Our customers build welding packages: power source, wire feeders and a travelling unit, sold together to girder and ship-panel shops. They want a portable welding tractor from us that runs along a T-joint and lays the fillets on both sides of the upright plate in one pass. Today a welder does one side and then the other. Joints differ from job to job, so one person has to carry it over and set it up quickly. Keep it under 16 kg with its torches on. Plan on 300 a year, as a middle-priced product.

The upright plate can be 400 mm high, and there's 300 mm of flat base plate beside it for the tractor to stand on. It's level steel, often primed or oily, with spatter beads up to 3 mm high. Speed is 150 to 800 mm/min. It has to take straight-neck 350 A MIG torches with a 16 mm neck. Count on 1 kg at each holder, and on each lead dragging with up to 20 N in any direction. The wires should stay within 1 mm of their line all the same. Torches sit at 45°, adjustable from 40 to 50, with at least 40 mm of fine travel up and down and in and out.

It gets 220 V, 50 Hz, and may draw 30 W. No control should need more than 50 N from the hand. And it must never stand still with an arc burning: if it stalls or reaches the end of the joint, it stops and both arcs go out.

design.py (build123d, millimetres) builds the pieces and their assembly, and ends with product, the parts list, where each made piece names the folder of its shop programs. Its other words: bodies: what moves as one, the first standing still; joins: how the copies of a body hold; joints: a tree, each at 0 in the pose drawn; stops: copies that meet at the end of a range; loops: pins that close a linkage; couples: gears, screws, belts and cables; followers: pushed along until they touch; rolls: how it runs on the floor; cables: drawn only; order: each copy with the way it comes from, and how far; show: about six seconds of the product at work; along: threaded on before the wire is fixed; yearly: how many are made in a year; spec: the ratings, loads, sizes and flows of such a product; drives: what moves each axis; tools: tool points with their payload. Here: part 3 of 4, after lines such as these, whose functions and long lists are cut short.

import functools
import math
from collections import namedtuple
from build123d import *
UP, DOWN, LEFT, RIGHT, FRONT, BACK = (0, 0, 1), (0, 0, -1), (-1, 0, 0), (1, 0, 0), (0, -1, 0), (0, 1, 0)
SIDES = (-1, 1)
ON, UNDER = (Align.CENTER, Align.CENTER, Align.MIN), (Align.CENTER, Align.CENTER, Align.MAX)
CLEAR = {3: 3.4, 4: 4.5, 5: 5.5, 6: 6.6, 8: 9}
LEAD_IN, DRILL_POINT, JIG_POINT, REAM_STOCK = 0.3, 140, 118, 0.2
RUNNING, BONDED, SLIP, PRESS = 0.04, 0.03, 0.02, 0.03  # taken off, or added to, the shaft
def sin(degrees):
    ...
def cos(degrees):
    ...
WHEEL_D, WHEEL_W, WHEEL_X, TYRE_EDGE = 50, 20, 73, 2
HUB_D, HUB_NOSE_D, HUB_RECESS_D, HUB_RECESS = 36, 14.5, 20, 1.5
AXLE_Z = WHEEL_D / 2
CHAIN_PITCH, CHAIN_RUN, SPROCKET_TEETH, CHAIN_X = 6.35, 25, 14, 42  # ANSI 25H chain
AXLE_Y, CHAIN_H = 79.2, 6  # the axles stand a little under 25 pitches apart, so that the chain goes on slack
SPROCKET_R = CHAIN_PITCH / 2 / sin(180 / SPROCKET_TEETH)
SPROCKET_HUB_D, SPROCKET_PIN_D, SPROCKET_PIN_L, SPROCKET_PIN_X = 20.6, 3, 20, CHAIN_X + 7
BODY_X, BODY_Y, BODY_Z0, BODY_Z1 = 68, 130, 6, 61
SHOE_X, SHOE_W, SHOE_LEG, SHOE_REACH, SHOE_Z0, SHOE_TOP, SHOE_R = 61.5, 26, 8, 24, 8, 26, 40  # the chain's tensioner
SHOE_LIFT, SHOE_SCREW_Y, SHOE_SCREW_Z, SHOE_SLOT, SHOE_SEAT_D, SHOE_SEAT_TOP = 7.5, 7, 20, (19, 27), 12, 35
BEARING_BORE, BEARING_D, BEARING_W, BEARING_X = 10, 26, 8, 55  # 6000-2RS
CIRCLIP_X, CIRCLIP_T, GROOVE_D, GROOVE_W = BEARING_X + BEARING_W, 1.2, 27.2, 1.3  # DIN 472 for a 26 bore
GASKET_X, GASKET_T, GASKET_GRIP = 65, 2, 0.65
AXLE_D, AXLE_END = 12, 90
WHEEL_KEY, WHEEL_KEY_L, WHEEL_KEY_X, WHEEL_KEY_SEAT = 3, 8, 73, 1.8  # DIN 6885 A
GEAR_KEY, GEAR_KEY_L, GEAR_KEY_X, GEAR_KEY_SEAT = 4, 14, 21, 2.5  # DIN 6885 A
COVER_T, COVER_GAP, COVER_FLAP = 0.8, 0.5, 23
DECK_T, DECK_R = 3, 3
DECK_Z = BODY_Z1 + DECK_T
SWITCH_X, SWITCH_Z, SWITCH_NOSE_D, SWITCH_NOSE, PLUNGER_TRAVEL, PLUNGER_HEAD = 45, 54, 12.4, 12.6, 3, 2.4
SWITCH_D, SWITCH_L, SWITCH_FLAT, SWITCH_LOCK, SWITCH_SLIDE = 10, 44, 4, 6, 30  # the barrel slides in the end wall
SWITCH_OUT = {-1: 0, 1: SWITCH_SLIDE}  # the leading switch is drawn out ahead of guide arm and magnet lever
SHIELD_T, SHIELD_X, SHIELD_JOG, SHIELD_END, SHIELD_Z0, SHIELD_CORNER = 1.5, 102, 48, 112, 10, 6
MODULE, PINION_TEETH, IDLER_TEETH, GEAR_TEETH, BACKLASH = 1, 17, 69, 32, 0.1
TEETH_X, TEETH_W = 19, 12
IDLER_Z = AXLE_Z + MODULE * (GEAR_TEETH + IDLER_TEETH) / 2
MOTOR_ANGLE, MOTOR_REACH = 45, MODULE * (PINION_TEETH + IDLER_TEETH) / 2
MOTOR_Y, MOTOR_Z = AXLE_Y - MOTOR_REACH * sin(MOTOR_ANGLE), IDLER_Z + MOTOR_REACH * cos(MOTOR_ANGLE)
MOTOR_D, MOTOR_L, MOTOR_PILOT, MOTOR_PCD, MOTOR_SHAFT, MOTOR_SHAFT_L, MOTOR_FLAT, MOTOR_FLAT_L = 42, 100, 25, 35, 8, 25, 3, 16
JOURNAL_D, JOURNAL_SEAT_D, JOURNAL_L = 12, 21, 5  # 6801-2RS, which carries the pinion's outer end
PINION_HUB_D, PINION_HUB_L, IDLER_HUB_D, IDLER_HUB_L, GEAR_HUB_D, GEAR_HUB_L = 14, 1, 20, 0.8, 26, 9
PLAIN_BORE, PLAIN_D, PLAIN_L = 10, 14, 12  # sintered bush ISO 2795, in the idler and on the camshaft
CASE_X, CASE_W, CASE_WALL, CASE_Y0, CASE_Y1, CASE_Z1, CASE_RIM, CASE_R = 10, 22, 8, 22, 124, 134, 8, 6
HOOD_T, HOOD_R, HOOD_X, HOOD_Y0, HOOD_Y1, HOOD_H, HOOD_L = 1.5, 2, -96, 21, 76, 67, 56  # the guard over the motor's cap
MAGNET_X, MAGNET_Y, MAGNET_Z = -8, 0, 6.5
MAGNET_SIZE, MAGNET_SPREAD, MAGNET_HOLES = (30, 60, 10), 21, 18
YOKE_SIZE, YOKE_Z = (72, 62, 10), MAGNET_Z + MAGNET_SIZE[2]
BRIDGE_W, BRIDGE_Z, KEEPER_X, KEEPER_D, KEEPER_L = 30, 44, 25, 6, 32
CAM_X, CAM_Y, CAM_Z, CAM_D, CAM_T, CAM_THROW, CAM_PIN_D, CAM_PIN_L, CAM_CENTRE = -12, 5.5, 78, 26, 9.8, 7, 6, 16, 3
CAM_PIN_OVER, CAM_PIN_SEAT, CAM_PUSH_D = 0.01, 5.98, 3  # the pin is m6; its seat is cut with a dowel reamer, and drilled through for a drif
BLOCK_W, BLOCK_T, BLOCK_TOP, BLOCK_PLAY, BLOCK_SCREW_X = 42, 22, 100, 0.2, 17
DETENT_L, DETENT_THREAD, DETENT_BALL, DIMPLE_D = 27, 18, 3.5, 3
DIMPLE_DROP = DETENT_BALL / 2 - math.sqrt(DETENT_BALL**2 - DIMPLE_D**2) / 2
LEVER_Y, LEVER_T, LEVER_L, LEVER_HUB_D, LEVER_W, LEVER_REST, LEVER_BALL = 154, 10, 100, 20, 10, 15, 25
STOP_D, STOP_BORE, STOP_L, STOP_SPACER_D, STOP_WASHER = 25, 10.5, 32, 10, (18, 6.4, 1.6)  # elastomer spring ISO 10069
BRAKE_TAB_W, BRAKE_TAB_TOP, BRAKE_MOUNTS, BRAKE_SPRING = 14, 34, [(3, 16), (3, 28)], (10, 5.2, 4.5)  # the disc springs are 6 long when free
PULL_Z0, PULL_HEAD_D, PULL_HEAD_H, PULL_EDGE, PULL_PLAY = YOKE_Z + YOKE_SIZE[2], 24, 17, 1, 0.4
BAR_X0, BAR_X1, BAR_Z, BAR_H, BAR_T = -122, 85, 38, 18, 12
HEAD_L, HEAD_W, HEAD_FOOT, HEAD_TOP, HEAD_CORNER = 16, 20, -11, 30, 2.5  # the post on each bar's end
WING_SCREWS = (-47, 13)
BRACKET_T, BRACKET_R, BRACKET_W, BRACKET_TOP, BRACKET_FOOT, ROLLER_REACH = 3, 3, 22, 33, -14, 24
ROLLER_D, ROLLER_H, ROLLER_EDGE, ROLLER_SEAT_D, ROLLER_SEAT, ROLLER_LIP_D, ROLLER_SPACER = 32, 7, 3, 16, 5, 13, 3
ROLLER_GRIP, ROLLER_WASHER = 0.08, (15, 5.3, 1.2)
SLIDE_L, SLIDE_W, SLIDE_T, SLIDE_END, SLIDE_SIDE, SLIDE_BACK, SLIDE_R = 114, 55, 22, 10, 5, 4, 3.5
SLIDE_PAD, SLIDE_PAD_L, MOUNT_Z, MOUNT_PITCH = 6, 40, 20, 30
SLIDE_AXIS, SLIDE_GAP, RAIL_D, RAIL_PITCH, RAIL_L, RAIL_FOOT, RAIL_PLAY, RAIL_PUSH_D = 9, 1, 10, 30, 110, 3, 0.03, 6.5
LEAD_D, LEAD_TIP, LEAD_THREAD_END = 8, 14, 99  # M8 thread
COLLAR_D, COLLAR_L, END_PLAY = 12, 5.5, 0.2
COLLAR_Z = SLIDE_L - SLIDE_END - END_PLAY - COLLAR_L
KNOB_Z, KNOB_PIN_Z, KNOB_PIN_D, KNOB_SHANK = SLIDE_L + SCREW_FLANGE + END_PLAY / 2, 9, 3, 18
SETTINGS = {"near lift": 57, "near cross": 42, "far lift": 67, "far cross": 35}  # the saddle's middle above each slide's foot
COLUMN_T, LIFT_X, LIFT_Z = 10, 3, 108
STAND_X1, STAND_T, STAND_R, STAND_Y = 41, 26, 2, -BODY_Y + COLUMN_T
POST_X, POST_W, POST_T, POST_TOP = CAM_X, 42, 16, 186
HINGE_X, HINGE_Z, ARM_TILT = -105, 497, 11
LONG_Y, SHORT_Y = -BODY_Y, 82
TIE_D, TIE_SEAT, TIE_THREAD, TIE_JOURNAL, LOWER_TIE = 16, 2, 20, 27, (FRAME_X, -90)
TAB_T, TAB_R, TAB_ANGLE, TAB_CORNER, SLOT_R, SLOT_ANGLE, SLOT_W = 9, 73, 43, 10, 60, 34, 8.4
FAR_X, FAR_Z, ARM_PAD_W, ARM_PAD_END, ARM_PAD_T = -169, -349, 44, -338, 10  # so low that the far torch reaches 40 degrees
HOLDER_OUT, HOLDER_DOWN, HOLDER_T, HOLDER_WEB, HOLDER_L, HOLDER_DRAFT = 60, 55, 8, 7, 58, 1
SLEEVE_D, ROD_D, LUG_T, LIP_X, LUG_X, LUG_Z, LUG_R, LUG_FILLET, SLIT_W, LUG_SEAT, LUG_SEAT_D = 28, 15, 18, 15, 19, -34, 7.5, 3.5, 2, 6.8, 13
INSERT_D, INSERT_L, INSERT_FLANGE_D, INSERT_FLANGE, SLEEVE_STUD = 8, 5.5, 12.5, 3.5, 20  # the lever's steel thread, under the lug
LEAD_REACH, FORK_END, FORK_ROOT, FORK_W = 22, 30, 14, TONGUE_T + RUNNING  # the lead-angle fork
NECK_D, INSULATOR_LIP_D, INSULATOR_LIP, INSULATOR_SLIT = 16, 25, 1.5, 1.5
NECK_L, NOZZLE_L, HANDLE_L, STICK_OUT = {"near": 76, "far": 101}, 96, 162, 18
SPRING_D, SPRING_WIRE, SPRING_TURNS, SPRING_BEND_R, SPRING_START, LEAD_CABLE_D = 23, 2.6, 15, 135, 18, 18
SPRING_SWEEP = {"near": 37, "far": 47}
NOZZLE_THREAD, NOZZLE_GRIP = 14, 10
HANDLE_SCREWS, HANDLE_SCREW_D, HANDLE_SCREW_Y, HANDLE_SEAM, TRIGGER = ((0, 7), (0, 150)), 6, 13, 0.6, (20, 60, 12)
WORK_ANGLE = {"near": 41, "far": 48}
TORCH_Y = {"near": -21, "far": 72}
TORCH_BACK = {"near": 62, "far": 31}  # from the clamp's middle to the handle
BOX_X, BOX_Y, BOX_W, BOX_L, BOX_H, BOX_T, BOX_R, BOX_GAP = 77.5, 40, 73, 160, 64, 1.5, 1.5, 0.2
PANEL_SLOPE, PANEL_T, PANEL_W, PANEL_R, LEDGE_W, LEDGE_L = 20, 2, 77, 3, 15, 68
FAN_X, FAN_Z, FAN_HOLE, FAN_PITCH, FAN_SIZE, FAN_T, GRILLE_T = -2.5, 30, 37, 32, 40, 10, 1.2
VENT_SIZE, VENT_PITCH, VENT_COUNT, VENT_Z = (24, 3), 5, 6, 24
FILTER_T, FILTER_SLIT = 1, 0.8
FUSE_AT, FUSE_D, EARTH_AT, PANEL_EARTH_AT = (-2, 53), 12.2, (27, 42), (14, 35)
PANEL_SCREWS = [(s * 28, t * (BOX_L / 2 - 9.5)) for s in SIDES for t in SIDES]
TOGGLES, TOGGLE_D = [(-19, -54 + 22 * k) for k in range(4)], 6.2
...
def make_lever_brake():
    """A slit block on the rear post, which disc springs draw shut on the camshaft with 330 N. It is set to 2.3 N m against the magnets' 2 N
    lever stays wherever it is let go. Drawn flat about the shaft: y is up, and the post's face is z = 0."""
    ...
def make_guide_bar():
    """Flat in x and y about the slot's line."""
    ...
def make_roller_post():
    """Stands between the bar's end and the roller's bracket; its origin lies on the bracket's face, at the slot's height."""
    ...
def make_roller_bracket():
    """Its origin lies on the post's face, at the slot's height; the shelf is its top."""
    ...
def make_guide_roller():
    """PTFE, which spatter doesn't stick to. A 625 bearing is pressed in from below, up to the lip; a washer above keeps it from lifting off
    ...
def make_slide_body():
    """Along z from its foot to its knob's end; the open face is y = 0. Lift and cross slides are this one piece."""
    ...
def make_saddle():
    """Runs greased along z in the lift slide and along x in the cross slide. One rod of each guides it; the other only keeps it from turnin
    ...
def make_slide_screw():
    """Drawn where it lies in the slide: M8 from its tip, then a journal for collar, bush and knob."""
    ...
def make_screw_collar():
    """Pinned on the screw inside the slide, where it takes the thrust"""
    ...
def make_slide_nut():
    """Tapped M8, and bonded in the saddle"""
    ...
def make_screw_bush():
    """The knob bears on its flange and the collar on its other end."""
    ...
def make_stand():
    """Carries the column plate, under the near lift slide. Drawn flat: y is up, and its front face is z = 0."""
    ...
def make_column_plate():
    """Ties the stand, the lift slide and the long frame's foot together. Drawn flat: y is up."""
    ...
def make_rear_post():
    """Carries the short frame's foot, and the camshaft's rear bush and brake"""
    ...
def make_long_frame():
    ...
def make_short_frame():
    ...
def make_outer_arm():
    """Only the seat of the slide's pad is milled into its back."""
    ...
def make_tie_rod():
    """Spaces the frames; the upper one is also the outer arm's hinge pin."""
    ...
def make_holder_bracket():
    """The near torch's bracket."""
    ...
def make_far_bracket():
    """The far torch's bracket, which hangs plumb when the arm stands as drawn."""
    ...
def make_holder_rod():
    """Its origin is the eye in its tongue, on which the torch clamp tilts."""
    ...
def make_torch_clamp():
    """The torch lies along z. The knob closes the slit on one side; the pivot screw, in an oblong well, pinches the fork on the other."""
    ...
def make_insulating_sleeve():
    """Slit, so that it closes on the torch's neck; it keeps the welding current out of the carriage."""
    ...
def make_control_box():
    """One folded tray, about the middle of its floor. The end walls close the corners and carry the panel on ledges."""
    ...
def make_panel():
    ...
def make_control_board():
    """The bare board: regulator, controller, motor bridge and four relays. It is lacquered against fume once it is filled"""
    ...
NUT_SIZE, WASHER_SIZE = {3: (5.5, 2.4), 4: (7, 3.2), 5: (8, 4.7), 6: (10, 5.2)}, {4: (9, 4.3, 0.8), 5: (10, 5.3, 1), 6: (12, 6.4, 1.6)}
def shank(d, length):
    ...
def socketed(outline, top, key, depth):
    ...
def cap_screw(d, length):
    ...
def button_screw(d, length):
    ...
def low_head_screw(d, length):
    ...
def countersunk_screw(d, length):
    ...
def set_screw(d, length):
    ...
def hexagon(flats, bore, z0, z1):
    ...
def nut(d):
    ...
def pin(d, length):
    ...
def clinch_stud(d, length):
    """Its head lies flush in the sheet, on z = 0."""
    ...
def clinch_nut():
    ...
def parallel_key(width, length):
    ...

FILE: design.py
def make_circlip():
    """DIN 472, seated in its groove."""
    with BuildPart() as part:
        with BuildSketch():
            Circle(GROOVE_D / 2)
            with Locations((0.6, 0)):
                Circle(BEARING_D / 2 - 1.8, mode=Mode.SUBTRACT)
            add(patch(0, GROOVE_D, -2, 2), mode=Mode.SUBTRACT)
        extrude(amount=CIRCLIP_T)
    return part.part


# ================================================================ bought units
def make_sprocket():
    """25H, with a roller seat on +x; its hub is cross-pinned."""
    with BuildPart() as part:
        with BuildSketch():
            Circle(SPROCKET_R + 1.5)
            with PolarLocations(SPROCKET_R, SPROCKET_TEETH):
                Circle(1.7, mode=Mode.SUBTRACT)
                Polygon((-0.7, -1.5), (2, -2.9), (2, 2.9), (-0.7, 1.5), align=None, mode=Mode.SUBTRACT)
        extrude(amount=1.4, both=True)
        Cylinder(SPROCKET_HUB_D / 2, SPROCKET_PIN_X - CHAIN_X + 4, align=ON)
        Cylinder(AXLE_D / 2, 30, mode=Mode.SUBTRACT)
        with Locations(at((0, 0, SPROCKET_PIN_X - CHAIN_X), RIGHT)):
            Cylinder(SPROCKET_PIN_D / 2, SPROCKET_HUB_D, mode=Mode.SUBTRACT)
    return part.part


def make_chain():
    """Along y, about the middle between the axles. Its lower run, at -x, rises to the shoe."""
    r, apex = SPROCKET_R, (SHOE_LIFT - SPROCKET_R, 0)
    stations = [AXLE_Y * (2 * k / CHAIN_RUN - 1) for k in range(CHAIN_RUN + 1)]
    run = [(x, y) for y in stations for x in (r, apex[0] - SHOE_LIFT * abs(y) / AXLE_Y)]
    seats = [360 * k / SPROCKET_TEETH for k in range(1, SPROCKET_TEETH // 2)]
    wrap = [(r * cos(a), s * (AXLE_Y + r * sin(a))) for s in SIDES for a in seats]
    with BuildSketch() as links:
        SlotCenterToCenter(2 * AXLE_Y, 2 * r + CHAIN_H, rotation=90)
        SlotCenterToCenter(2 * AXLE_Y, 2 * r - CHAIN_H, rotation=90, mode=Mode.SUBTRACT)
        add(patch(-2 * r, 0, -AXLE_Y, AXLE_Y), mode=Mode.SUBTRACT)
        low, high = ([(-r + h, -AXLE_Y), (apex[0] + h, 0), (-r + h, AXLE_Y)] for h in (-CHAIN_H / 2, CHAIN_H / 2))
        add(outline_of(low + high[::-1]))
    with BuildPart() as part:
        for z in (1.6, -3.1):
            extrude(Pos(0, 0, z) * links.sketch, amount=1.5, dir=UP)
        with Locations(run + wrap):
            Cylinder(1.65, 4)
    return part.part


def make_gearmotor():
    """Planetary head, motor and Hall encoder; the flange is z = 0."""
    r, head = MOTOR_D / 2, 0.45 * MOTOR_L
    with BuildPart() as part:
        add(turned((0, -MOTOR_L), (r - 4, -MOTOR_L), (r - 3, 1 - MOTOR_L), (r - 3, 11 - MOTOR_L), (r - 1.5, 11 - MOTOR_L), (r - 1.5, -head), (r, -head), (r, 0),
                   (MOTOR_PILOT / 2 - 0.02, 0), (MOTOR_PILOT / 2 - 0.02, 2), (MOTOR_SHAFT / 2 + 0.03, 2), (MOTOR_SHAFT / 2 + 0.03, -12), (0, -12)))
        with Locations(MOTOR_SCREWS):
            Cylinder(2, 9, align=UNDER, mode=Mode.SUBTRACT)
    return part.part


def make_motor_shaft():
    with BuildPart() as part:
        with Locations((0, 0, -12)):
            Cylinder(MOTOR_SHAFT / 2 - 0.005, MOTOR_SHAFT_L + 12, align=ON)
        with Locations((MOTOR_FLAT - 0.01, 0, MOTOR_SHAFT_L)):
            Box(2, MOTOR_SHAFT, MOTOR_FLAT_L, align=(Align.MIN, Align.CENTER, Align.MAX), mode=Mode.SUBTRACT)
    return part.part


def make_magnet():
    """Sold with either pole on the countersunk face. One of each hangs on the yoke, so that the flux closes through the plate."""
    with BuildPart() as part:
        Box(*MAGNET_SIZE, align=ON)
        with Locations([(0, s * MAGNET_HOLES) for s in SIDES]):
            add(turned((0, 0), (4.7, 0), (4.7, 0.28), (2.25, 2.73), (2.25, MAGNET_SIZE[2]), (0, MAGNET_SIZE[2])), mode=Mode.SUBTRACT)
    return part.part


def make_end_switch():
    """A plunger switch whose barrel slides in the end wall; its shoulder is z = 0. The lock screw bears on its flat, whose ends it cannot pass."""
    r, nose = (SWITCH_D - RUNNING) / 2, SWITCH_NOSE_D / 2
    with BuildPart() as part:
        add(turned((0, -SWITCH_L), (r - 0.5, -SWITCH_L), (r, 0.5 - SWITCH_L), (r, 0), (nose, 0), (nose, SWITCH_NOSE - 0.6), (nose - 0.6, SWITCH_NOSE),
                   (3, SWITCH_NOSE), (3, -12), (0, -12)))
        with Locations((SWITCH_FLAT, 0, -SWITCH_LOCK - SWITCH_SLIDE / 2)):
            Box(r, SWITCH_D, SWITCH_SLIDE + 4, align=(Align.MIN, Align.CENTER, Align.CENTER), mode=Mode.SUBTRACT)
    return part.part


def make_switch_plunger():
    """At the end of its travel the head lands on the switch's nose, so that a knock goes into the barrel."""
    neck, top = SWITCH_NOSE + PLUNGER_TRAVEL, SWITCH_NOSE + PLUNGER_TRAVEL + PLUNGER_HEAD
    return turned((0, -6), (3, -6), (3, neck), (5.8, neck), (5.8, top - 0.8), (5, top), (0, top))


def make_detent():
    """The body of a ball plunger with a switch in its head, which is closed while the ball is out; its nose is z = 0."""
    bore = DETENT_BALL / 2 + 0.03
    with BuildPart() as part:
        add(turned((0, DETENT_BALL + 1), (bore, DETENT_BALL + 1), (bore, 0), (2.4, 0), (3, 0.6), (3, DETENT_L), (0, DETENT_L)))
        add(hexagon(7, 0, DETENT_THREAD, DETENT_L - 2))
    return part.part


def make_sleeve_insert():
    """Knurled, and drawn into its lug up to its flange, whose face is z = 0."""
    r = (INSERT_D + PRESS) / 2
    return turned((3, -INSERT_L), (r - LEAD_IN, -INSERT_L), (r, LEAD_IN - INSERT_L), (r, 0), (INSERT_FLANGE_D / 2, 0),
                  (INSERT_FLANGE_D / 2, INSERT_FLANGE), (3, INSERT_FLANGE))


def make_lever_ball():
    r = LEVER_BALL / 2
    with BuildPart() as part:
        with Locations((0, 0, 0.8 * r)):
            Sphere(r)
        split(bisect_by=Plane.XY)
        add(turned(*shank(6, 10), (0, 0)))
    return part.part


def make_grease_nipple():
    with BuildPart() as part:
        add(turned(*shank(6, 5.5), (2.9, 3), (2.2, 5), (2.2, 6), (3.25, 7.5), (3.25, 8.5), (2, 10), (0, 10)))
        add(hexagon(7, 0, 0, 3))
    return part.part


def make_rail():
    """A hardened, ground shaft with both ends tapped for drawing it out."""
    r, length = (RAIL_D - RAIL_PLAY) / 2, RAIL_L
    return turned((0, 8), (2.5, 8), (2.5, 0.8), (3.3, 0), (r - 0.8, 0), (r, 0.8), (r, length - 0.8), (r - 0.8, length),
                  (3.3, length), (2.5, length - 0.8), (2.5, length - 8), (0, length - 8))


def lobed_knob(d, lobes, hub_d, hub_l, head_l):
    top = hub_l + head_l
    with BuildPart() as part:
        add(turned((0, 0), (hub_d / 2, 0), (hub_d / 2, hub_l - 3), (hub_d / 2 + 4, hub_l), (d / 2 - 2, hub_l + 1),
                   (d / 2, hub_l + 3), (d / 2, top - 3), (d / 2 - 2.5, top - 0.8),
                   (d / 2 - 7, top), (4, top), (4, top - 0.6), (0, top - 0.6)))
        with PolarLocations(d / 2 + 2.6, lobes):
            Cylinder(4.6, top, align=ON, mode=Mode.SUBTRACT)
    return part.part


def make_slide_knob():
    """Its top is dished inside the lobed rim, round a centre screw."""
    with BuildPart() as part:
        add(lobed_knob(40, 9, 16, 21, 13))
        add(turned((0, 32), (14, 32), (16, 34), (0, 34)), mode=Mode.SUBTRACT)
        with Locations((0, 0, 32)):
            add(socketed([(0, 0), (3.5, 0), (3.5, 1), (2.4, 2.2)], 2.2, 2.5, 1.5))
        Cylinder(LEAD_D / 2, KNOB_SHANK + 1, align=ON, mode=Mode.SUBTRACT)
        with Locations(at((0, 0, KNOB_PIN_Z), RIGHT)):
            Cylinder(KNOB_PIN_D / 2, 20, mode=Mode.SUBTRACT)
    return part.part


def make_clamp_knob():
    with BuildPart() as part:
        add(lobed_knob(38, 8, 16, 19, 15))
        add(turned(*shank(6, 25), (0, 0)))
    return part.part


def make_knob_cap():
    """The head of a star knob's stud, which shows in its middle."""
    return turned((0, 0), (4, 0), (4, 0.6), (3, 1.4), (0, 1.4))


def ball_lever(d, length, arm):
    """An adjustable clamp lever whose arm points along x."""
    with BuildPart() as part:
        add(turned(*shank(d, length), (6, 0), (6, 9), (7.2, 9), (7.2, 21), (6, 23), (4, 23), (4, 25), (0, 25)))
        with Locations(at((0, 0, 15.5), (cos(10), 0, sin(10)))):
            Cone(5.2, 3, arm - 3, align=ON)
            with Locations((0, 0, arm)):
                Sphere(7)
    return part.part


def make_wing_screw():
    with BuildPart() as part:
        add(turned(*shank(6, 25), (5.5, 0), (4.3, 7), (0, 7)))
        with BuildSketch(Plane.XZ) as wings:
            Polygon((-4, 1), (4, 1), (12, 5), (16.5, 14), (10, 17), (3, 6), (-3, 6), (-10, 17), (-16.5, 14), (-12, 5), align=None)
            fillet([v for v in wings.vertices() if abs(v.X) > 5], 3)
        extrude(amount=1.5, both=True)
    return part.part


# The torch lies along z with its handle's nose on the origin; +x is its back, and the finger grooves face -x.
HANDLE_ROWS = [(-22, 14, 30), (-23, 16, 33), (-23, 17, 34), (-23, 15, 33), (-23, 12, 30), (-20, 12, 29), (-22, 12, 29), (-19.5, 12, 28), (-21.5, 12, 28),
               (-19, 12, 28), (-20.5, 12, 29), (-19.5, 13, 30), (-21, 15.5, 32), (-21, 16, 33)]  # belly, back and width, at even steps
SPRING_FOOT = at((-2, 0, HANDLE_L - 5), (-sin(SPRING_START), 0, cos(SPRING_START)), (cos(SPRING_START), 0, sin(SPRING_START)))


def spring_place(angle):
    """A place on the middle line of a lead's spring, so far round its bend."""
    return SPRING_FOOT * Pos(-SPRING_BEND_R, 0, 0) * Rot(0, -angle, 0) * Pos(SPRING_BEND_R, 0, 0)


@functools.cache
def make_torch_handle():
    """Two shells, screwed together at nose and tail, with the trigger under the nose."""
    step = HANDLE_L / (len(HANDLE_ROWS) - 1)
    with BuildPart() as part:
        for k, (belly, back, width) in enumerate(HANDLE_ROWS):
            with BuildSketch(Plane(((belly + back) / 2, 0, k * step))):
                RectangleRounded(back - belly, width, 0.4 * width)
        loft()
        with BuildSketch(Plane.XZ) as trigger:
            Polygon((-18, TRIGGER[0]), (-18, TRIGGER[1]), (-27, TRIGGER[1]), (-24, TRIGGER[0]), align=None)
            fillet(trigger.vertices(), 2)
        with BuildSketch(Plane.XZ) as seam:
            add(patch(-30, 30, 0, HANDLE_L))
            Polygon(*[(belly + 1, k * step) for k, (belly, _, _) in enumerate(HANDLE_ROWS)],
                    *[(back - 1, k * step) for k, (_, back, _) in enumerate(HANDLE_ROWS)][::-1], align=None, mode=Mode.SUBTRACT)
        extrude(seam.sketch, amount=HANDLE_SEAM / 2, both=True, mode=Mode.SUBTRACT)
        extrude(trigger.sketch, amount=TRIGGER[2] / 2, both=True)
        with Locations([at((x, s * HANDLE_SCREW_Y, z), (0, s, 0)) for x, z in HANDLE_SCREWS for s in SIDES]):
            Cylinder(HANDLE_SCREW_D / 2 + 0.3, 10, align=ON, mode=Mode.SUBTRACT)
        with Locations(SPRING_FOOT):
            Cylinder((SPRING_D + SPRING_WIRE) / 2 + 0.6, 20, align=ON, mode=Mode.SUBTRACT)
    return part.part


def make_handle_screw():
    return socketed([(0, 0), (HANDLE_SCREW_D / 2, 0), (HANDLE_SCREW_D / 2, 1), (2, 2)], 2, 2, 1.2)


def torch_neck(length):
    """With the contact tip and the wire's stick-out."""
    end, seat = -length - NOZZLE_L, -length - NOZZLE_GRIP
    return turned((0, end - STICK_OUT), (0.6, end - STICK_OUT), (0.6, end + 1), (2, end + 1), (3, end + 5), (3, end + 28), (5, end + 30), (5, seat),
                  (NOZZLE_THREAD / 2, seat), (NOZZLE_THREAD / 2, -length), (NECK_D / 2, -length), (NECK_D / 2, 0), (0, 0))


def make_torch_nozzle():
    """Its seat on the neck is z = 0."""
    end, bore = -NOZZLE_L, NOZZLE_THREAD / 2
    return turned((6, end), (7, end), (8.6, end + 28), (8.6, -13), (9.3, -12), (9.3, 0), (bore, 0), (bore, end + 28))


def lead_spring(bend):
    steps = 12 * SPRING_TURNS
    points = [(spring_place(bend * k / steps) * Pos(SPRING_D / 2 * cos(30 * k), SPRING_D / 2 * sin(30 * k), SPRING_WIRE / 2 + 0.1)).position
              for k in range(steps + 1)]
    with BuildPart() as part:
        with BuildLine():
            path = Spline(points)
        with BuildSketch(Plane(path @ 0, z_dir=path % 0)):
            Circle(SPRING_WIRE / 2)
        sweep(is_frenet=True)
    return part.part


def make_fan():
    with BuildPart() as part:
        with BuildSketch():
            RectangleRounded(FAN_SIZE, FAN_SIZE, 3)
            Circle(FAN_SIZE / 2 - 1, mode=Mode.SUBTRACT)
            with GridLocations(FAN_PITCH, FAN_PITCH, 2, 2):
                Circle(CLEAR[3] / 2, mode=Mode.SUBTRACT)
        extrude(amount=FAN_T)
        Cylinder(10, FAN_T, align=ON)
        with Locations((0, 0, FAN_T)):
            Box(FAN_SIZE - 1, 2, 1.2, align=UNDER)
            Box(2, FAN_SIZE - 1, 1.2, align=UNDER)
        with PolarLocations(13.5, 7), Locations(Pos(0, 0, 4.2) * Rot(40, 0, 0)):
            Box(8.5, 8, 0.8)
    return part.part


def make_fan_guard():
    with BuildPart() as part:
        with BuildSketch():
            for r in (19.2, 10):
                Circle(r)
                Circle(r - 1.4, mode=Mode.SUBTRACT)
            for angle in (45, 135):
                Rectangle(FAN_PITCH * math.sqrt(2), 1.4, rotation=angle)
            with GridLocations(FAN_PITCH, FAN_PITCH, 2, 2):
                Circle(3.2)
                Circle(CLEAR[3] / 2, mode=Mode.SUBTRACT)
        extrude(amount=GRILLE_T)
    return part.part


def make_filter():
    """A framed stainless mesh of 0.5 mm, for a 40 mm fan."""
    with BuildSketch() as slits:
        with GridLocations(2 * FILTER_SLIT, 0, int(FAN_HOLE / FILTER_SLIT / 2), 1):
            Rectangle(FILTER_SLIT, FAN_HOLE)
        Circle(FAN_HOLE / 2, mode=Mode.INTERSECT)
    with BuildPart() as part:
        with BuildSketch():
            RectangleRounded(FAN_SIZE, FAN_SIZE, 3)
            add(slits.sketch, mode=Mode.SUBTRACT)
            with GridLocations(FAN_PITCH, FAN_PITCH, 2, 2):
                Circle(CLEAR[3] / 2, mode=Mode.SUBTRACT)
        extrude(amount=FILTER_T)
    return part.part


def make_board_spacer():
    """Tapped M3 from below, with an M3 stud through the board."""
    with BuildPart() as part:
        add(hexagon(5.5, 0, 0, BOARD_SPACER))
        with Locations(at((0, 0, BOARD_SPACER), DOWN)):
            add(turned(*shank(3, 6), (0, 0)))
        Cylinder(1.5, BOARD_SPACER - 0.6, align=ON, mode=Mode.SUBTRACT)
    return part.part


def make_supply():
    """An enclosed 24 V module with covered screw terminals at both ends."""
    w, length, h = SUPPLY_SIZE
    with BuildPart() as part:
        Box(w, length, SUPPLY_LUG, align=ON)
        Box(w, length - 20, h, align=ON)
        with Locations([(-5, s * (length / 2 - 5), 0) for s in SIDES]):
            Box(18, 10, 14, align=ON)
        with Locations([(x - SUPPLY_AT[0], y - SUPPLY_AT[1]) for x, y in SUPPLY_HOLES]):
            Cylinder(CLEAR[3] / 2, SUPPLY_LUG, align=ON, mode=Mode.SUBTRACT)
    return part.part


# Panel fittings have their origin on the wall's outer face. Each has its thread, and its nut's flats and height.
FINE_PITCH = 0.75
FITTINGS = {"toggle": (6, 10, 2), "speed": (7, 10, 2), "lamp": (10, 13, 2), "button": (12, 14, 2), "socket": (24, 27, 3)}
TAILS = {"toggle": 17, "speed": 13, "lamp": 16, "button": 19, "socket": 17, "fuse": 23}  # where their terminals end


def fitting_nut(kind):
    d, flats, height = FITTINGS[kind]
    return hexagon(flats, d, 0, height)


def keyed(kind, d, start, end, *outline):
    """A turned fitting with a flat on +x of its threaded barrel, from start to end."""
    with BuildPart() as part:
        add(turned(*outline))
        with Locations((d / 2 - FLATS[kind], 0, start)):
            Box(d, d, end - start, align=(Align.MIN, Align.CENTER, Align.MIN), mode=Mode.SUBTRACT)
    return part.part


def make_toggle():
    return keyed("toggle", 6, -PANEL_T, 5, (0, -TAILS["toggle"]), (4, -TAILS["toggle"]), (4, -13), (6, -13), (6, -PANEL_T),
                 (3, -PANEL_T), (3, 5), (1.4, 5), (1.8, 16.5), (1, 17.5), (0, 17.5))


def make_toggle_boot():
    return turned((3, 0), (7.5, 0), (7.5, 4), (5, 6.5), (3.2, 9), (2.8, 11), (1.85, 11), (1.85, 6), (3, 6))


def make_button():
    return turned((0, -TAILS["button"]), (5.5, -TAILS["button"]), (5.5, -10), (6, -10), (6, 0), (10, 0), (10, 5), (8.6, 5.5), (8.6, 12), (7, 13.5), (0, 13.5))


def make_lamp():
    return turned((0, -TAILS["lamp"]), (4.5, -TAILS["lamp"]), (4.5, -9), (5, -9), (5, 0), (6.5, 0), (6.5, 1.5), (4.5, 3.5), (2, 4.5), (0, 4.5))


def make_potentiometer():
    return turned((0, -TAILS["speed"]), (8.5, -TAILS["speed"]), (8.5, -PANEL_T), (3.5, -PANEL_T), (3.5, 4), (3.03, 4), (3.03, -8), (0, -8))


def make_potentiometer_shaft():
    return turned((0, -8), (3, -8), (3, 14.5), (2.5, 15), (0, 15))


def make_speed_knob():
    with BuildPart() as part:
        add(turned((6.5, 0.6), (16, 0.6), (16, 3.5), (12.5, 5.5), (11.5, 19), (10, 20.5), (0, 20.5), (0, 15), (2.98, 15), (2.98, 4.6), (6.5, 4.6)))
        with Locations((0, 0, 6)), PolarLocations(13, 12):
            Cylinder(1.7, 16, align=ON, mode=Mode.SUBTRACT)
    return part.part


def make_socket():
    return keyed("socket", 24, -8, 0, (0, -TAILS["socket"]), (8, -TAILS["socket"]), (8, -13), (10.5, -13), (10.5, -8), (12, -8),
                 (12, 0), (17, 0), (17, 2.5), (12, 2.5), (12, 11), (0, 11))


def make_plug():
    """Its coupling ring screws on the socket."""
    with BuildPart() as part:
        add(turned((12, 3.5), (15.5, 3.5), (15.5, 19), (13.5, 21), (13.5, 27), (0, 27), (0, 11), (12, 11)))
        with Locations((0, 0, 6)), PolarLocations(16.2, 16):
            Cylinder(1.4, 11, align=ON, mode=Mode.SUBTRACT)
    return part.part


def make_plug_boot():
    return turned((0, 27), (13, 27), (13, 46), (10.5, 54), (8, PLUG_L), (CORD_D / 2, PLUG_L), (CORD_D / 2, PLUG_L - 12), (0, PLUG_L - 12))


def make_fuse_holder():
    return keyed("fuse", 12, -10, 0, (0, -TAILS["fuse"]), (5, -TAILS["fuse"]), (5, -10), (6, -10), (6, 0), (7.5, 0), (7.5, 3), (5.5, 3), (5.5, 9), (0, 9))


def make_earth_tag():
    with BuildPart() as part:
        with BuildSketch():
            Circle(4)
            add(patch(0, 11, -2, 2))
            Circle(2.15, mode=Mode.SUBTRACT)
        extrude(amount=0.8)
    return part.part


def grommet(grip):
    r, bore = GROMMET_D / 2, GROMMET_BORE / 2
    return turned((bore, 1.5), (r + 0.5, 1.5), (r + 1.2, 0), (r, 0), (r, -grip), (r + 1.2, -grip), (r + 0.5, -grip - 1.5), (bore, -grip - 1.5))


# ================================================================ where the pieces stand
def across(x, y, z, way=1):
    """A place on an axis that lies along x, with its own x up."""
    return at((x, y, z), (way, 0, 0), UP)


def upright(y, x=0, z=0):
    """The place of a piece that is drawn flat and faces the front."""
    return at((x, y, z), FRONT, RIGHT)


def mouths(place, holes, lift=0):
    """The places of screws that lie in a group of holes, on the counterbore's floor if there is one."""
    return [place * at(point, holes.out) * Pos(0, 0, lift - (holes.bore[1] if holes.bore else 0)) for point in holes.at]


def dowels(place, *groups):
    """The places of dowels that stand on the floors of their holes."""
    return [p for holes in groups for p in mouths(place, holes, -holes.depth)]


def point(place, *offset):
    return tuple(round(v, 3) for v in (place * Pos(*(offset or (0, 0, 0)))).position)


def way(place, direction=UP):
    return tuple(round(v, 5) for v in (place * Pos(*direction)).position - place.position)


ENDS = {"front": -1, "rear": 1}
HEADS = ("near", "far")
CORNERS = [(s, t) for t in SIDES for s in SIDES]
AXLES = [across(0, t * AXLE_Y, AXLE_Z) for t in SIDES]
on_axle = lambda x: [across(s * x, t * AXLE_Y, AXLE_Z, s) for s, t in CORNERS]
DECK_AT, CASE_AT, BOX_AT = Pos(0, 0, BODY_Z1), Pos(CASE_X, 0, DECK_Z), Pos(BOX_X, BOX_Y, DECK_Z)
GEAR_AT, IDLER_AT = across(TEETH_X, AXLE_Y, AXLE_Z), across(TEETH_X, AXLE_Y, IDLER_Z)
MOTOR_AT = across(CASE_X, MOTOR_Y, MOTOR_Z)
ROTOR_AT = MOTOR_AT * Rot(0, 0, (180 + MOTOR_ANGLE * (1 + IDLER_TEETH / PINION_TEETH) + 180 / PINION_TEETH) % (360 / PINION_TEETH))
PINION_AT = ROTOR_AT * Pos(0, 0, TEETH_X - CASE_X)
YOKE_AT, CAM_AT, BLOCK_AT = Pos(MAGNET_X, MAGNET_Y, YOKE_Z), upright(CAM_Y, CAM_X, CAM_Z), upright(CAM_Y, CAM_X, DECK_Z)
LEVER_AT = upright(LEVER_Y + LEVER_T, CAM_X, CAM_Z) * Rot(0, 0, LEVER_REST)
DETENT_AT = Pos(CAM_X, DETENT_Y, CAM_Z + CAM_D / 2 + BLOCK_PLAY)
LID_AT, HOOD_AT, SHOE_AT = CASE_AT * at((CASE_W, 0, 0), RIGHT, BACK), Pos(HOOD_X, 0, DECK_Z), Pos(SHOE_X, 0, 0)
JOURNAL_AT = MOTOR_AT * Pos(0, 0, CASE_W)
SWITCH_AT = [at((SWITCH_X, t * (BODY_Y + SWITCH_OUT[t]), SWITCH_Z), (0, t, 0), RIGHT) for t in SIDES]
(BUFFER_AT,), (STOP_AT,) = mouths(DECK_AT, DECK_BUFFER_HOLE), mouths(DECK_AT, DECK_STOP_HOLE)
BRAKE_AT = upright(POST_Y + POST_T, CAM_X, CAM_Z)
STEER = {-1: 0, 1: 15}  # the leading guide arm is set shorter, so that the carriage steers into the web
BARS = [upright(t * (BODY_Y + BAR_T / 2), STEER[t], BAR_Z) for t in SIDES]
BRACKETS = [Pos(BAR_X0 - HEAD_L + STEER[t], t * (BODY_Y + BAR_T / 2), BAR_Z) for t in SIDES]
ROLLERS = [p * Pos(-ROLLER_REACH, 0, BRACKET_TOP + ROLLER_SPACER) for p in BRACKETS]
WING_SEATS = [at((x, t * (BODY_Y + BAR_T), BAR_Z), (0, t, 0), RIGHT) for t in SIDES for x in WING_SCREWS]
STAND_AT = COLUMN_AT = upright(STAND_Y, 0, DECK_Z)
POST_AT = Pos(POST_X, POST_Y + POST_T / 2, DECK_Z)
LONG_AT, SHORT_AT = upright(LONG_Y, HINGE_X, HINGE_Z), upright(SHORT_Y, HINGE_X, HINGE_Z)
ARM_AT = LONG_AT * Rot(0, 0, -ARM_TILT)

ARCH_LEVER_AT = ARM_AT * Pos(-SLOT_R, 0, TAB_T)

LIFT_AT = {"near": Pos(LIFT_X, STAND_Y + SLIDE_PAD + SLIDE_T, LIFT_Z), "far": ARM_AT * at((FAR_X, FAR_Z, -ARM_PAD_T - SLIDE_PAD - SLIDE_T), BACK, RIGHT)}
SADDLE_AT = {h: LIFT_AT[h] * Pos(0, SLIDE_GAP / 2, SETTINGS[f"{h} lift"]) for h in HEADS}
OUTWARD = {"near": 1, "far": -1}  # the way that a head's cross knob points, away from the web
CROSS_AT = {h: SADDLE_AT[h] * at((-OUTWARD[h] * SETTINGS[f"{h} cross"], SLIDE_GAP / 2, 0), (OUTWARD[h], 0, 0), (0, 0, OUTWARD[h])) for h in HEADS}
SLIDES = [place[h] for h in HEADS for place in (LIFT_AT, CROSS_AT)]
SLIDE_NAMES = list(SETTINGS)
SCREW_AXES = [p * Pos(0, -SLIDE_AXIS, 0) for p in SLIDES]
NUT_SEATS = [p for h in HEADS for holes in SADDLE_NUTS for p in mouths(SADDLE_AT[h], holes)]
PAD_AT = {h: CROSS_AT[h] * at((0, -SLIDE_T - SLIDE_PAD, MOUNT_Z), (0, -OUTWARD[h], 0), DOWN) for h in HEADS}
HOLDER_AT = {"near": PAD_AT["near"] * Pos(HOLDER_OUT, -HOLDER_DOWN, HOLDER_T), "far": PAD_AT["far"] * FAR_PAD.inverse()}
HOLDER_SCREWS = mouths(HOLDER_AT["near"], HOLDER_HOLES) + mouths(HOLDER_AT["far"], FAR_HOLES)
LUG_SEATS = [HOLDER_AT[h] * at((LUG_X, LUG_SEAT, LUG_Z), BACK, RIGHT) for h in HEADS]
TORCH_BACKS = {h: (-OUTWARD[h] * sin(WORK_ANGLE[h]), 0, cos(WORK_ANGLE[h])) for h in HEADS}
TORCH_WAYS = {h: (OUTWARD[h] * cos(WORK_ANGLE[h]), 0, sin(WORK_ANGLE[h])) for h in HEADS}
GRIPS = {h: (HOLDER_AT[h].position.X, TORCH_Y[h], HOLDER_AT[h].position.Z) for h in HEADS}
CLAMP_AT = {h: at(GRIPS[h], Vector(TORCH_WAYS[h]) * -OUTWARD[h], TORCH_BACKS[h]) for h in HEADS}
ROD_AT = {h: CLAMP_AT[h] * at((0, -LEAD_REACH, 0), BACK, RIGHT) for h in HEADS}
SLEEVE_AT = {h: at(GRIPS[h], TORCH_WAYS[h], Vector(TORCH_BACKS[h]) * -OUTWARD[h]) for h in HEADS}
TORCH_AT = {h: at(GRIPS[h], TORCH_WAYS[h], TORCH_BACKS[h]) * Pos(0, 0, TORCH_BACK[h]) for h in HEADS}

PANEL_AT = BOX_AT * PANEL_PLANE
on_panel = lambda spot: PANEL_AT * Pos(*spot, PANEL_T)
on_front = lambda spot, out=0: BOX_AT * at((spot[0], -BOX_L / 2 - out, spot[1]), FRONT, RIGHT)
on_rear = lambda spot, out=0: BOX_AT * at((spot[0], BOX_L / 2 + out, spot[1]), BACK, RIGHT)
INWARD = Rot(180, 0, 0)
under_panel = lambda spot: PANEL_AT * Pos(*spot) * INWARD
BOARD_AT = BOX_AT * at((-BOX_W / 2 + BOX_T + BOARD_SPACER, BOARD_Y, BOARD_Z), RIGHT, BACK)
SUPPLY_PLACE = BOX_AT * Pos(*SUPPLY_AT, BOX_T)
EARTH_POINTS = [on_rear(EARTH_AT, -BOX_T) * INWARD * Rot(0, 0, -90), under_panel(PANEL_EARTH_AT)]

if __name__ == "__main__":
    axle, hub, tyre, gasket, circlip, sprocket = make_axle(), make_wheel_hub(), make_tyre(), make_axle_gasket(), make_circlip(), make_sprocket()
    magnet, end_switch, plunger, sleeve_insert = make_magnet(), make_end_switch(), make_switch_plunger(), make_sleeve_insert()
    plain_bush, dowel, mesh = ring(PLAIN_D, PLAIN_BORE, PLAIN_L), pin(DOWEL_D, 2 * DOWEL_IN), make_filter()
    bar, post, bracket, roller, wing_screw = make_guide_bar(), make_roller_post(), make_roller_bracket(), make_guide_roller(), make_wing_screw()
    slide, saddle, rail, slide_screw, slide_nut = make_slide_body(), make_saddle(), make_rail(), make_slide_screw(), make_slide_nut()
    screw_bush, collar, slide_knob, tie_rod = make_screw_bush(), make_screw_collar(), make_slide_knob(), make_tie_rod()
    rod, clamp, sleeve, clamp_knob = make_holder_rod(), make_torch_clamp(), make_insulating_sleeve(), make_clamp_knob()
    nozzle, sleeve_lever, washer_m6 = make_torch_nozzle(), ball_lever(6, SLEEVE_STUD, 50), ring(*WASHER_SIZE[6])
    toggle, boot, button = make_toggle(), make_toggle_boot(), make_button()
    assembly = Compound(children=[
        Location() * make_chassis(),  # Chassis-1
        DECK_AT * make_deck(),  # Deck-1
        *[p * countersunk_screw(4, 12) for p in mouths(DECK_AT, DECK_SINKS, -0.02)],  # Deck screw
        *[p * countersunk_screw(3, 10) for p in mouths(DECK_AT, DECK_END_SINKS, -0.04)],  # Deck end screw
        *[Pos(x, y, DECK_Z - 12) * pin(DOWEL_D, 12) for x, y in DECK_DOWELS],  # Deck dowel
        *[p * pin(DOWEL_D, 16) for p in dowels(Location(), CHASSIS_DOWELS)[len(DECK_DOWELS):]],  # Foot dowel
        Pos(0, 0, BODY_Z0 - COVER_T) * make_bottom_cover(),  # Bottom cover-1
        *[p * low_head_screw(3, 8) for p in mouths(Location(), CHASSIS_COVER_TAPS, COVER_T)],  # Cover screw
        Pos(-BODY_X, 0, 0) * make_spatter_shield(),  # Spatter shield-1
        *[p * button_screw(4, 10) for p in mouths(Location(), CHASSIS_SHIELD_TAPS, SHIELD_T)],  # Shield screw
        *[p * axle for p in AXLES],  # Axle
        *[p * ring(15.1, BEARING_BORE, BEARING_W) for p in on_axle(BEARING_X)],  # Axle bearing inner ring
        *[p * ring(BEARING_D, 15.5, BEARING_W) for p in on_axle(BEARING_X)],  # Axle bearing outer ring
        *[p * circlip for p in on_axle(CIRCLIP_X)],  # Circlip
        *[p * gasket for p in on_axle(GASKET_X)],  # Axle gasket
        *[p * hub for p in on_axle(CIRCLIP_X)],  # Wheel hub
        *[p * tyre for p in on_axle(CIRCLIP_X)],  # Tyre
        *[p * at((BEARING_BORE / 2 - WHEEL_KEY_SEAT, 0, 0), RIGHT, UP) * parallel_key(WHEEL_KEY, WHEEL_KEY_L) for p in on_axle(WHEEL_KEY_X)],  # Wheel key
        *[p * ring(18, 5.5, 2) for p in on_axle(WHEEL_X + WHEEL_W - HUB_RECESS)],  # Wheel washer
        *[p * cap_screw(5, 12) for p in on_axle(WHEEL_X + WHEEL_W - HUB_RECESS + 2)],  # Wheel screw
        *[p * Pos(0, 0, CHAIN_X) * sprocket for p in AXLES],  # Sprocket
        *[p * at((-SPROCKET_PIN_L / 2, 0, SPROCKET_PIN_X), RIGHT) * pin(SPROCKET_PIN_D, SPROCKET_PIN_L) for p in AXLES],  # Sprocket pin
        across(CHAIN_X, 0, AXLE_Z) * make_chain(),  # Chain-1
        SHOE_AT * make_chain_shoe(),  # Chain shoe-1
        *[p * ring(*WASHER_SIZE[4]) for p in mouths(SHOE_AT, SHOE_TAPS, BODY_X - SHOE_X)],  # Shoe washer
        *[p * cap_screw(4, 16) for p in mouths(SHOE_AT, SHOE_TAPS, BODY_X - SHOE_X + WASHER_SIZE[4][2])],  # Shoe screw
        GEAR_AT * make_axle_gear(),  # Axle gear-1
        AXLES[1] * at((AXLE_D / 2 - GEAR_KEY_SEAT, 0, GEAR_KEY_X), RIGHT, UP) * parallel_key(GEAR_KEY, GEAR_KEY_L),  # Gear key-1
        GEAR_AT * at((-AXLE_D / 2 - 6, 0, -GEAR_HUB_L / 2), LEFT) * set_screw(4, 6),  # Gear set screw-1
        CASE_AT * make_gear_case(),  # Gear case-1
        *[at((x, y, BODY_Z1), DOWN) * cap_screw(4, 12) for x, y in CASE_FEET],  # Case screw
        across(CASE_X + CASE_WALL, AXLE_Y, IDLER_Z) * make_idler_pin(),  # Idler pin-1
        IDLER_AT * make_idler_gear(),  # Idler gear-1
        IDLER_AT * Pos(0, 0, IDLER_HUB_L / 2) * plain_bush,  # Idler bush-1
        MOTOR_AT * make_gearmotor(),  # Gearmotor-1
        ROTOR_AT * make_motor_shaft(),  # Gearmotor shaft-1
        *[p * cap_screw(4, 10) for p in mouths(CASE_AT, CASE_MOTOR_HOLES)],  # Motor screw
        PINION_AT * make_pinion(),  # Pinion-1
        JOURNAL_AT * ring(14.9, JOURNAL_D, JOURNAL_L),  # Pinion bearing inner ring-1
        JOURNAL_AT * ring(JOURNAL_SEAT_D, 15.3, JOURNAL_L),  # Pinion bearing outer ring-1
        *[p * dowel for p in dowels(CASE_AT, CASE_DOWEL)],  # Lid dowel
        LID_AT * make_gear_lid(),  # Gear lid-1
        *[p * cap_screw(3, 10) for p in mouths(LID_AT, LID_HOLES)],  # Lid screw
        *[p * make_grease_nipple() for p in mouths(CASE_AT, CASE_GREASE_TAP)],  # Grease nipple
        HOOD_AT * make_motor_guard(),  # Motor guard-1
        *[Pos(x, y, DECK_Z + HOOD_T) * clinch_nut() for x, y in HOOD_SCREWS],  # Guard nut
        *[at((x, y, BODY_Z1), DOWN) * button_screw(3, 8) for x, y in HOOD_SCREWS],  # Guard screw
        YOKE_AT * make_magnet_yoke(),  # Magnet yoke-1
        Pos(MAGNET_X - MAGNET_SPREAD, MAGNET_Y, MAGNET_Z) * magnet,  # Magnet-1
        Pos(MAGNET_X + MAGNET_SPREAD, MAGNET_Y, MAGNET_Z) * magnet,  # South magnet-1
        *[YOKE_AT * at((x, y, 0.5 - MAGNET_SIZE[2]), DOWN) * countersunk_screw(4, 16) for x, y, z in YOKE_TAPS.at],  # Magnet screw
        YOKE_AT * Pos(KEEPER_X, 0, 0) * pin(KEEPER_D, KEEPER_L),  # Keeper pin-1
        Pos(MAGNET_X, MAGNET_Y, PULL_Z0) * make_pull_rod(),  # Pull rod-1
        YOKE_AT * INWARD * cap_screw(6, 20),  # Pull screw-1
        Pos(MAGNET_X, MAGNET_Y, BODY_Z1) * make_magnet_bush(),  # Magnet bush-1
        BLOCK_AT * make_crank_block(),  # Crank block-1
        *[p * cap_screw(4, 50) for p in mouths(BLOCK_AT, BLOCK_HOLES)],  # Block screw
        *[p * plain_bush for p in mouths(BLOCK_AT, BLOCK_SEAT, -PLAIN_L) + mouths(POST_AT, POST_SEAT, -PLAIN_L)],  # Camshaft bush
        CAM_AT * make_camshaft(),  # Camshaft-1
        *[p * pin(CAM_PIN_D + CAM_PIN_OVER, CAM_PIN_L) for p in dowels(CAM_AT, CAM_EYE)],  # Crank pin
        DETENT_AT * make_detent(),  # Detent-1
        DETENT_AT * Pos(0, 0, DETENT_BALL / 2 - DIMPLE_DROP - BLOCK_PLAY) * Sphere(DETENT_BALL / 2),  # Detent ball-1
        LEVER_AT * make_magnet_lever(),  # Magnet lever-1
        *[p * make_lever_ball() for p in mouths(LEVER_AT, LEVER_TAP)],  # Lever ball
        *[p * pin(3, LEVER_HUB_D) for p in dowels(LEVER_AT, LEVER_CROSS_HOLE)],  # Lever pin
        BRAKE_AT * make_lever_brake(),  # Lever brake-1
        *[p * cap_screw(4, 25) for p in mouths(BRAKE_AT, BRAKE_HOLES)],  # Brake mount screw
        *[p * ring(*BRAKE_SPRING) for p in mouths(BRAKE_AT, BRAKE_SCREW_HOLE)],  # Brake spring
        *[p * cap_screw(5, 25) for p in mouths(BRAKE_AT, BRAKE_SCREW_HOLE, BRAKE_SPRING[2])],  # Brake screw
        STOP_AT * Pos(0, 0, -DECK_T) * INWARD * button_screw(6, 45),  # Stop screw-1
        STOP_AT * ring(STOP_SPACER_D, 6.4, STOP_L),  # Stop spacer-1
        STOP_AT * ring(STOP_D, STOP_BORE, STOP_L),  # Lever stop-1
        STOP_AT * Pos(0, 0, STOP_L) * ring(*STOP_WASHER),  # Stop washer-1
        STOP_AT * Pos(0, 0, STOP_L + STOP_WASHER[2]) * nut(6),  # Stop nut-1
        *[p * end_switch for p in SWITCH_AT],  # End switch
        *[p * plunger for p in SWITCH_AT],  # End switch plunger
        *[at((SWITCH_X + SWITCH_FLAT + 20, y, z), RIGHT) * set_screw(4, 20) for x, y, z in CHASSIS_LOCK_TAPS.at],  # Switch lock screw
        BUFFER_AT * Pos(0, 0, 15) * set_screw(6, 25),  # Buffer screw-1
        *[p * nut(6) for p in (BUFFER_AT, BUFFER_AT * Pos(0, 0, -DECK_T) * INWARD)],  # Buffer nut
        *[p * bar for p in BARS],  # Guide bar
        *[p * washer_m6 for p in WING_SEATS],  # Wing washer
        *[p * Pos(0, 0, WASHER_SIZE[6][2]) * Rot(0, 0, -50) * wing_screw for p in WING_SEATS],  # Wing screw
        *[p * post for p in BRACKETS],  # Roller post
        *[p * bracket for p in BRACKETS],  # Roller bracket
        *[q * cap_screw(4, 30) for p in BRACKETS for q in mouths(p, HEAD_HOLES, BRACKET_T)],  # Bracket screw
        *[p * Pos(0, 0, -ROLLER_SPACER) * ring(8, 5.3, ROLLER_SPACER) for p in ROLLERS],  # Roller spacer
        *[p * ring(8.5, 5, ROLLER_SEAT) for p in ROLLERS],  # Roller bearing inner ring
        *[p * ring(ROLLER_SEAT_D, 8.9, ROLLER_SEAT) for p in ROLLERS],  # Roller bearing outer ring
        *[p * roller for p in ROLLERS],  # Guide roller
        *[p * Pos(0, 0, ROLLER_SEAT + ROLLER_SPACER) * ring(*ROLLER_WASHER) for p in ROLLERS],  # Roller washer
        *[p * Pos(0, 0, ROLLER_SEAT + ROLLER_SPACER + ROLLER_WASHER[2]) * cap_screw(5, 20) for p in ROLLERS],  # Roller screw
        *[p * Pos(0, 0, ROLLER_SEAT) * ring(8, 5.3, ROLLER_SPACER) for p in ROLLERS],  # Roller spacer
        *[p * Pos(0, 0, -ROLLER_SPACER - BRACKET_T) * INWARD * nut(5) for p in ROLLERS],  # Roller nut
        STAND_AT * make_stand(),  # Stand-1
        POST_AT * make_rear_post(),  # Rear post-1
        *[p * cap_screw(6, 25) for p in mouths(Location(), CHASSIS_FOOT_HOLES)],  # Foot screw
        *[p * dowel for p in dowels(STAND_AT, STAND_FRONT_DOWELS) + dowels(LONG_AT, LONG_FOOT_DOWELS)],  # Column dowel
        COLUMN_AT * make_column_plate(),  # Column plate-1
        *[p * ring(*WASHER_SIZE[5]) for p in mouths(COLUMN_AT, COLUMN_HOLES)],  # Column washer
        *[p * cap_screw(5, 20) for p in mouths(COLUMN_AT, COLUMN_HOLES, WASHER_SIZE[5][2])],  # Column screw
        *[p * cap_screw(6, 16) for p in mouths(COLUMN_AT, COLUMN_GUSSET_HOLE)],  # Gusset screw
        LONG_AT * make_long_frame(),  # Long frame-1
        SHORT_AT * make_short_frame(),  # Short frame-1
        *[p * cap_screw(6, 16) for p in mouths(COLUMN_AT, COLUMN_FOOT_HOLES)],  # Long foot screw
        *[p * cap_screw(6, 20) for p in mouths(POST_AT, POST_HOLES)],  # Short foot screw
        *[SHORT_AT * Pos(x, y, -TIE_SEAT) * tie_rod for x, y in TIES],  # Tie rod
        *[p * cap_screw(8, 25) for p in mouths(LONG_AT, LONG_HEAD_SEATS) + mouths(SHORT_AT, SHORT_HEAD_SEATS)],  # Tie screw
        ARM_AT * make_outer_arm(),  # Outer arm-1
        ARCH_LEVER_AT * ring(20, 8.4, 2),  # Arch washer-1
        ARCH_LEVER_AT * Pos(0, 0, 2) * Rot(0, 0, 12) * ball_lever(8, 25, 62),  # Arch lever-1
        *[p * ring(*WASHER_SIZE[5]) for p in mouths(ARM_AT, ARM_PAD_HOLES)],  # Pad washer
        *[p * cap_screw(5, 20) for p in mouths(ARM_AT, ARM_PAD_HOLES, WASHER_SIZE[5][2])],  # Pad screw
        *[p * slide for p in SLIDES],  # Slide body
        *[q * dowel for p in SLIDES for q in dowels(p, SLIDE_DOWELS)],  # Pad dowel
        *[SADDLE_AT[h] * saddle for h in HEADS],  # Saddle
        *[p * Pos(s * RAIL_PITCH / 2, 0, RAIL_FOOT) * rail for p in SCREW_AXES for s in SIDES],  # Guide rod
        *[q * set_screw(4, 4) for p in SLIDES for q in mouths(p, SLIDE_LOCK_TAPS, -RAIL_PLAY / 2)],  # Rod set screw
        *[p * slide_nut for p in NUT_SEATS],  # Slide nut
        *[p * Pos(0, 0, SLIDE_L) * screw_bush for p in SCREW_AXES],  # Screw bush
        *[p * slide_screw for p in SCREW_AXES],  # Slide screw
        *[p * Pos(0, 0, COLLAR_Z) * collar for p in SCREW_AXES],  # Screw collar
        *[p * at((0, -COLLAR_D / 2, COLLAR_Z + COLLAR_L / 2), BACK) * pin(KNOB_PIN_D, COLLAR_D) for p in SCREW_AXES],  # Collar pin
        *[p * Pos(0, 0, KNOB_Z) * slide_knob for p in SCREW_AXES],  # Slide knob
        *[p * at((-8, 0, KNOB_Z + KNOB_PIN_Z), RIGHT) * pin(KNOB_PIN_D, 16) for p in SCREW_AXES],  # Knob pin
        HOLDER_AT["near"] * make_holder_bracket(),  # Holder bracket-1
        HOLDER_AT["far"] * make_far_bracket(),  # Far bracket-1
        *[p * cap_screw(5, 16) for p in HOLDER_SCREWS],  # Holder screw
        *[p * sleeve_insert for h in HEADS for p in mouths(HOLDER_AT[h], HOLDER_INSERT_SEAT)],  # Sleeve insert
        *[p * washer_m6 for p in LUG_SEATS],  # Sleeve washer
        *[p * Pos(0, 0, WASHER_SIZE[6][2]) * Rot(0, 0, turn) * sleeve_lever for p, turn in zip(LUG_SEATS, (-15, -15))],  # Sleeve lever

        *[ROD_AT[h] * rod for h in HEADS],  # Holder rod
        *[CLAMP_AT[h] * clamp for h in HEADS],  # Torch clamp
        *[p * cap_screw(5, 20) for h in HEADS for p in mouths(CLAMP_AT[h], CLAMP_PIVOT_HOLE)],  # Pivot screw
        *[p * clamp_knob for h in HEADS for p in mouths(CLAMP_AT[h], CLAMP_SCREW_HOLE)],  # Clamp knob
        *[p * make_knob_cap() for h in HEADS for p in mouths(CLAMP_AT[h], CLAMP_SCREW_HOLE, 33.4)],  # Knob cap
        *[SLEEVE_AT[h] * sleeve for h in HEADS],  # Insulating sleeve
        TORCH_AT["near"] * make_torch_handle(),  # Blue torch handle-1
        TORCH_AT["far"] * make_torch_handle(),  # Red torch handle-1
        *[TORCH_AT[h] * at((x, OUTWARD[h] * HANDLE_SCREW_Y, z), (0, OUTWARD[h], 0)) * make_handle_screw() for h in HEADS for x, z in HANDLE_SCREWS],  # Handle screw
        TORCH_AT["near"] * torch_neck(NECK_L["near"]),  # Blue torch neck-1
        TORCH_AT["far"] * torch_neck(NECK_L["far"]),  # Red torch neck-1
        *[TORCH_AT[h] * Pos(0, 0, -NECK_L[h]) * nozzle for h in HEADS],  # Torch nozzle
        TORCH_AT["near"] * lead_spring(SPRING_SWEEP["near"]),  # Blue torch spring-1
        TORCH_AT["far"] * lead_spring(SPRING_SWEEP["far"]),  # Red torch spring-1
        BOX_AT * make_control_box(),  # Control box-1
        *[Pos(x, y, DECK_Z + BOX_T) * button_screw(4, 12) for x, y in BOX_SCREWS],  # Box screw
        on_front((FAN_X, FAN_Z), -BOX_T) * INWARD * make_fan(),  # Fan-1
        on_front((FAN_X, FAN_Z)) * make_fan_guard(),  # Fan guard-1
        *[p * mesh for p in (on_front((FAN_X, FAN_Z), -BOX_T - FAN_T) * INWARD, on_rear((0, VENT_Z)))],  # Dust filter
        *[on_front(spot, GRILLE_T) * button_screw(3, 20) for spot in FAN_HOLES],  # Fan screw
        *[on_rear(spot, FILTER_T) * button_screw(3, 6) for spot in VENT_HOLES],  # Filter screw
        *[on_rear(spot, -BOX_T) * INWARD * clinch_nut() for spot in VENT_HOLES],  # Filter nut
        *[on_front(spot, -BOX_T - FAN_T - FILTER_T) * INWARD * nut(3) for spot in FAN_HOLES],  # Fan nut
        BOARD_AT * make_control_board(),  # Control board-1
        *[BOARD_AT * Pos(x, y, -BOARD_SPACER) * make_board_spacer() for x, y in BOARD_HOLES],  # Board spacer
        *[p * button_screw(3, 5) for p in mouths(BOX_AT, BOX_BOARD_HOLES)],  # Board screw
        *[BOARD_AT * Pos(x, y, BOARD_T) * nut(3) for x, y in BOARD_HOLES],  # Board nut
        SUPPLY_PLACE * make_supply(),  # Power supply-1
        *[p * INWARD * clinch_stud(3, 8) for p in mouths(BOX_AT, BOX_SUPPLY_STUDS)],  # Supply stud
        *[BOX_AT * Pos(x, y, BOX_T + SUPPLY_LUG) * nut(3) for x, y in SUPPLY_HOLES],  # Supply nut
        on_rear(FUSE_AT) * make_fuse_holder(),  # Fuse holder-1
        on_rear(FUSE_AT, -BOX_T) * INWARD * fitting_nut("button"),  # Fuse nut-1
        on_rear(EARTH_AT) * button_screw(4, 8),  # Earth screw-1
        on_panel(PANEL_EARTH_AT) * INWARD * clinch_stud(4, 8),  # Earth stud-1
        *[p * make_earth_tag() for p in EARTH_POINTS],  # Earth tag
        *[p * Pos(0, 0, 0.8) * ring(8, 4.3, 0.5) for p in EARTH_POINTS],  # Earth washer
        *[p * Pos(0, 0, 1.3) * nut(4) for p in EARTH_POINTS],  # Earth nut
        Pos(*BOX_GROMMET, DECK_Z + BOX_T) * grommet(BOX_T),  # Box grommet-1
        Pos(*MOTOR_GROMMET, DECK_Z) * grommet(DECK_T),  # Deck grommet-1
        PANEL_AT * make_panel(),  # Panel-1
        *[on_panel(spot) * button_screw(3, 6) for spot in PANEL_SCREWS],  # Panel screw
        *[p * INWARD * clinch_nut() for p in mouths(BOX_AT, BOX_NUT_HOLES, -BOX_T)],  # Ledge nut
        on_panel(TOGGLES[0]) * toggle,  # Power switch-1
        on_panel(TOGGLES[1]) * toggle,  # Direction switch-1
        *[on_panel(spot) * toggle for spot in TOGGLES[2:]],  # Torch switch
        *[on_panel(spot) * boot for spot in TOGGLES],  # Toggle boot
        on_panel(BUTTONS[0]) * button,  # Start button-1
        on_panel(BUTTONS[1]) * button,  # Stop button-1
        *[under_panel(spot) * fitting_nut("button") for spot in BUTTONS],  # Button nut
        on_panel(LAMP_AT) * make_lamp(),  # Power lamp-1
        under_panel(LAMP_AT) * fitting_nut("lamp"),  # Lamp nut-1
        on_panel(SPEED_AT) * make_potentiometer(),  # Speed potentiometer-1
        on_panel(SPEED_AT) * make_potentiometer_shaft(),  # Potentiometer shaft-1
        on_panel(SPEED_AT) * fitting_nut("speed"),  # Potentiometer nut-1
        on_panel(SPEED_AT) * make_speed_knob(),  # Speed knob-1
        on_panel(SOCKET_AT) * make_socket(),  # Socket-1
        under_panel(SOCKET_AT) * fitting_nut("socket"),  # Socket nut-1
        on_panel(SOCKET_AT) * make_plug(),  # Plug-1
        on_panel(SOCKET_AT) * make_plug_boot(),  # Plug boot-1
    ])


# ================================================================ product
def copies(name, *numbers):
    return [f"{name}-{n}" for n in numbers]


def every(name, count):
    return copies(name, *range(1, count + 1))


def made(name, material, finish, **more):
    return {name: {"folder": name.lower().replace(" ", "_"), "material": material, "finish": finish, **more}}


def bought(what, *names, **more):
    return {name: {"bought": what, **more} for name in names}
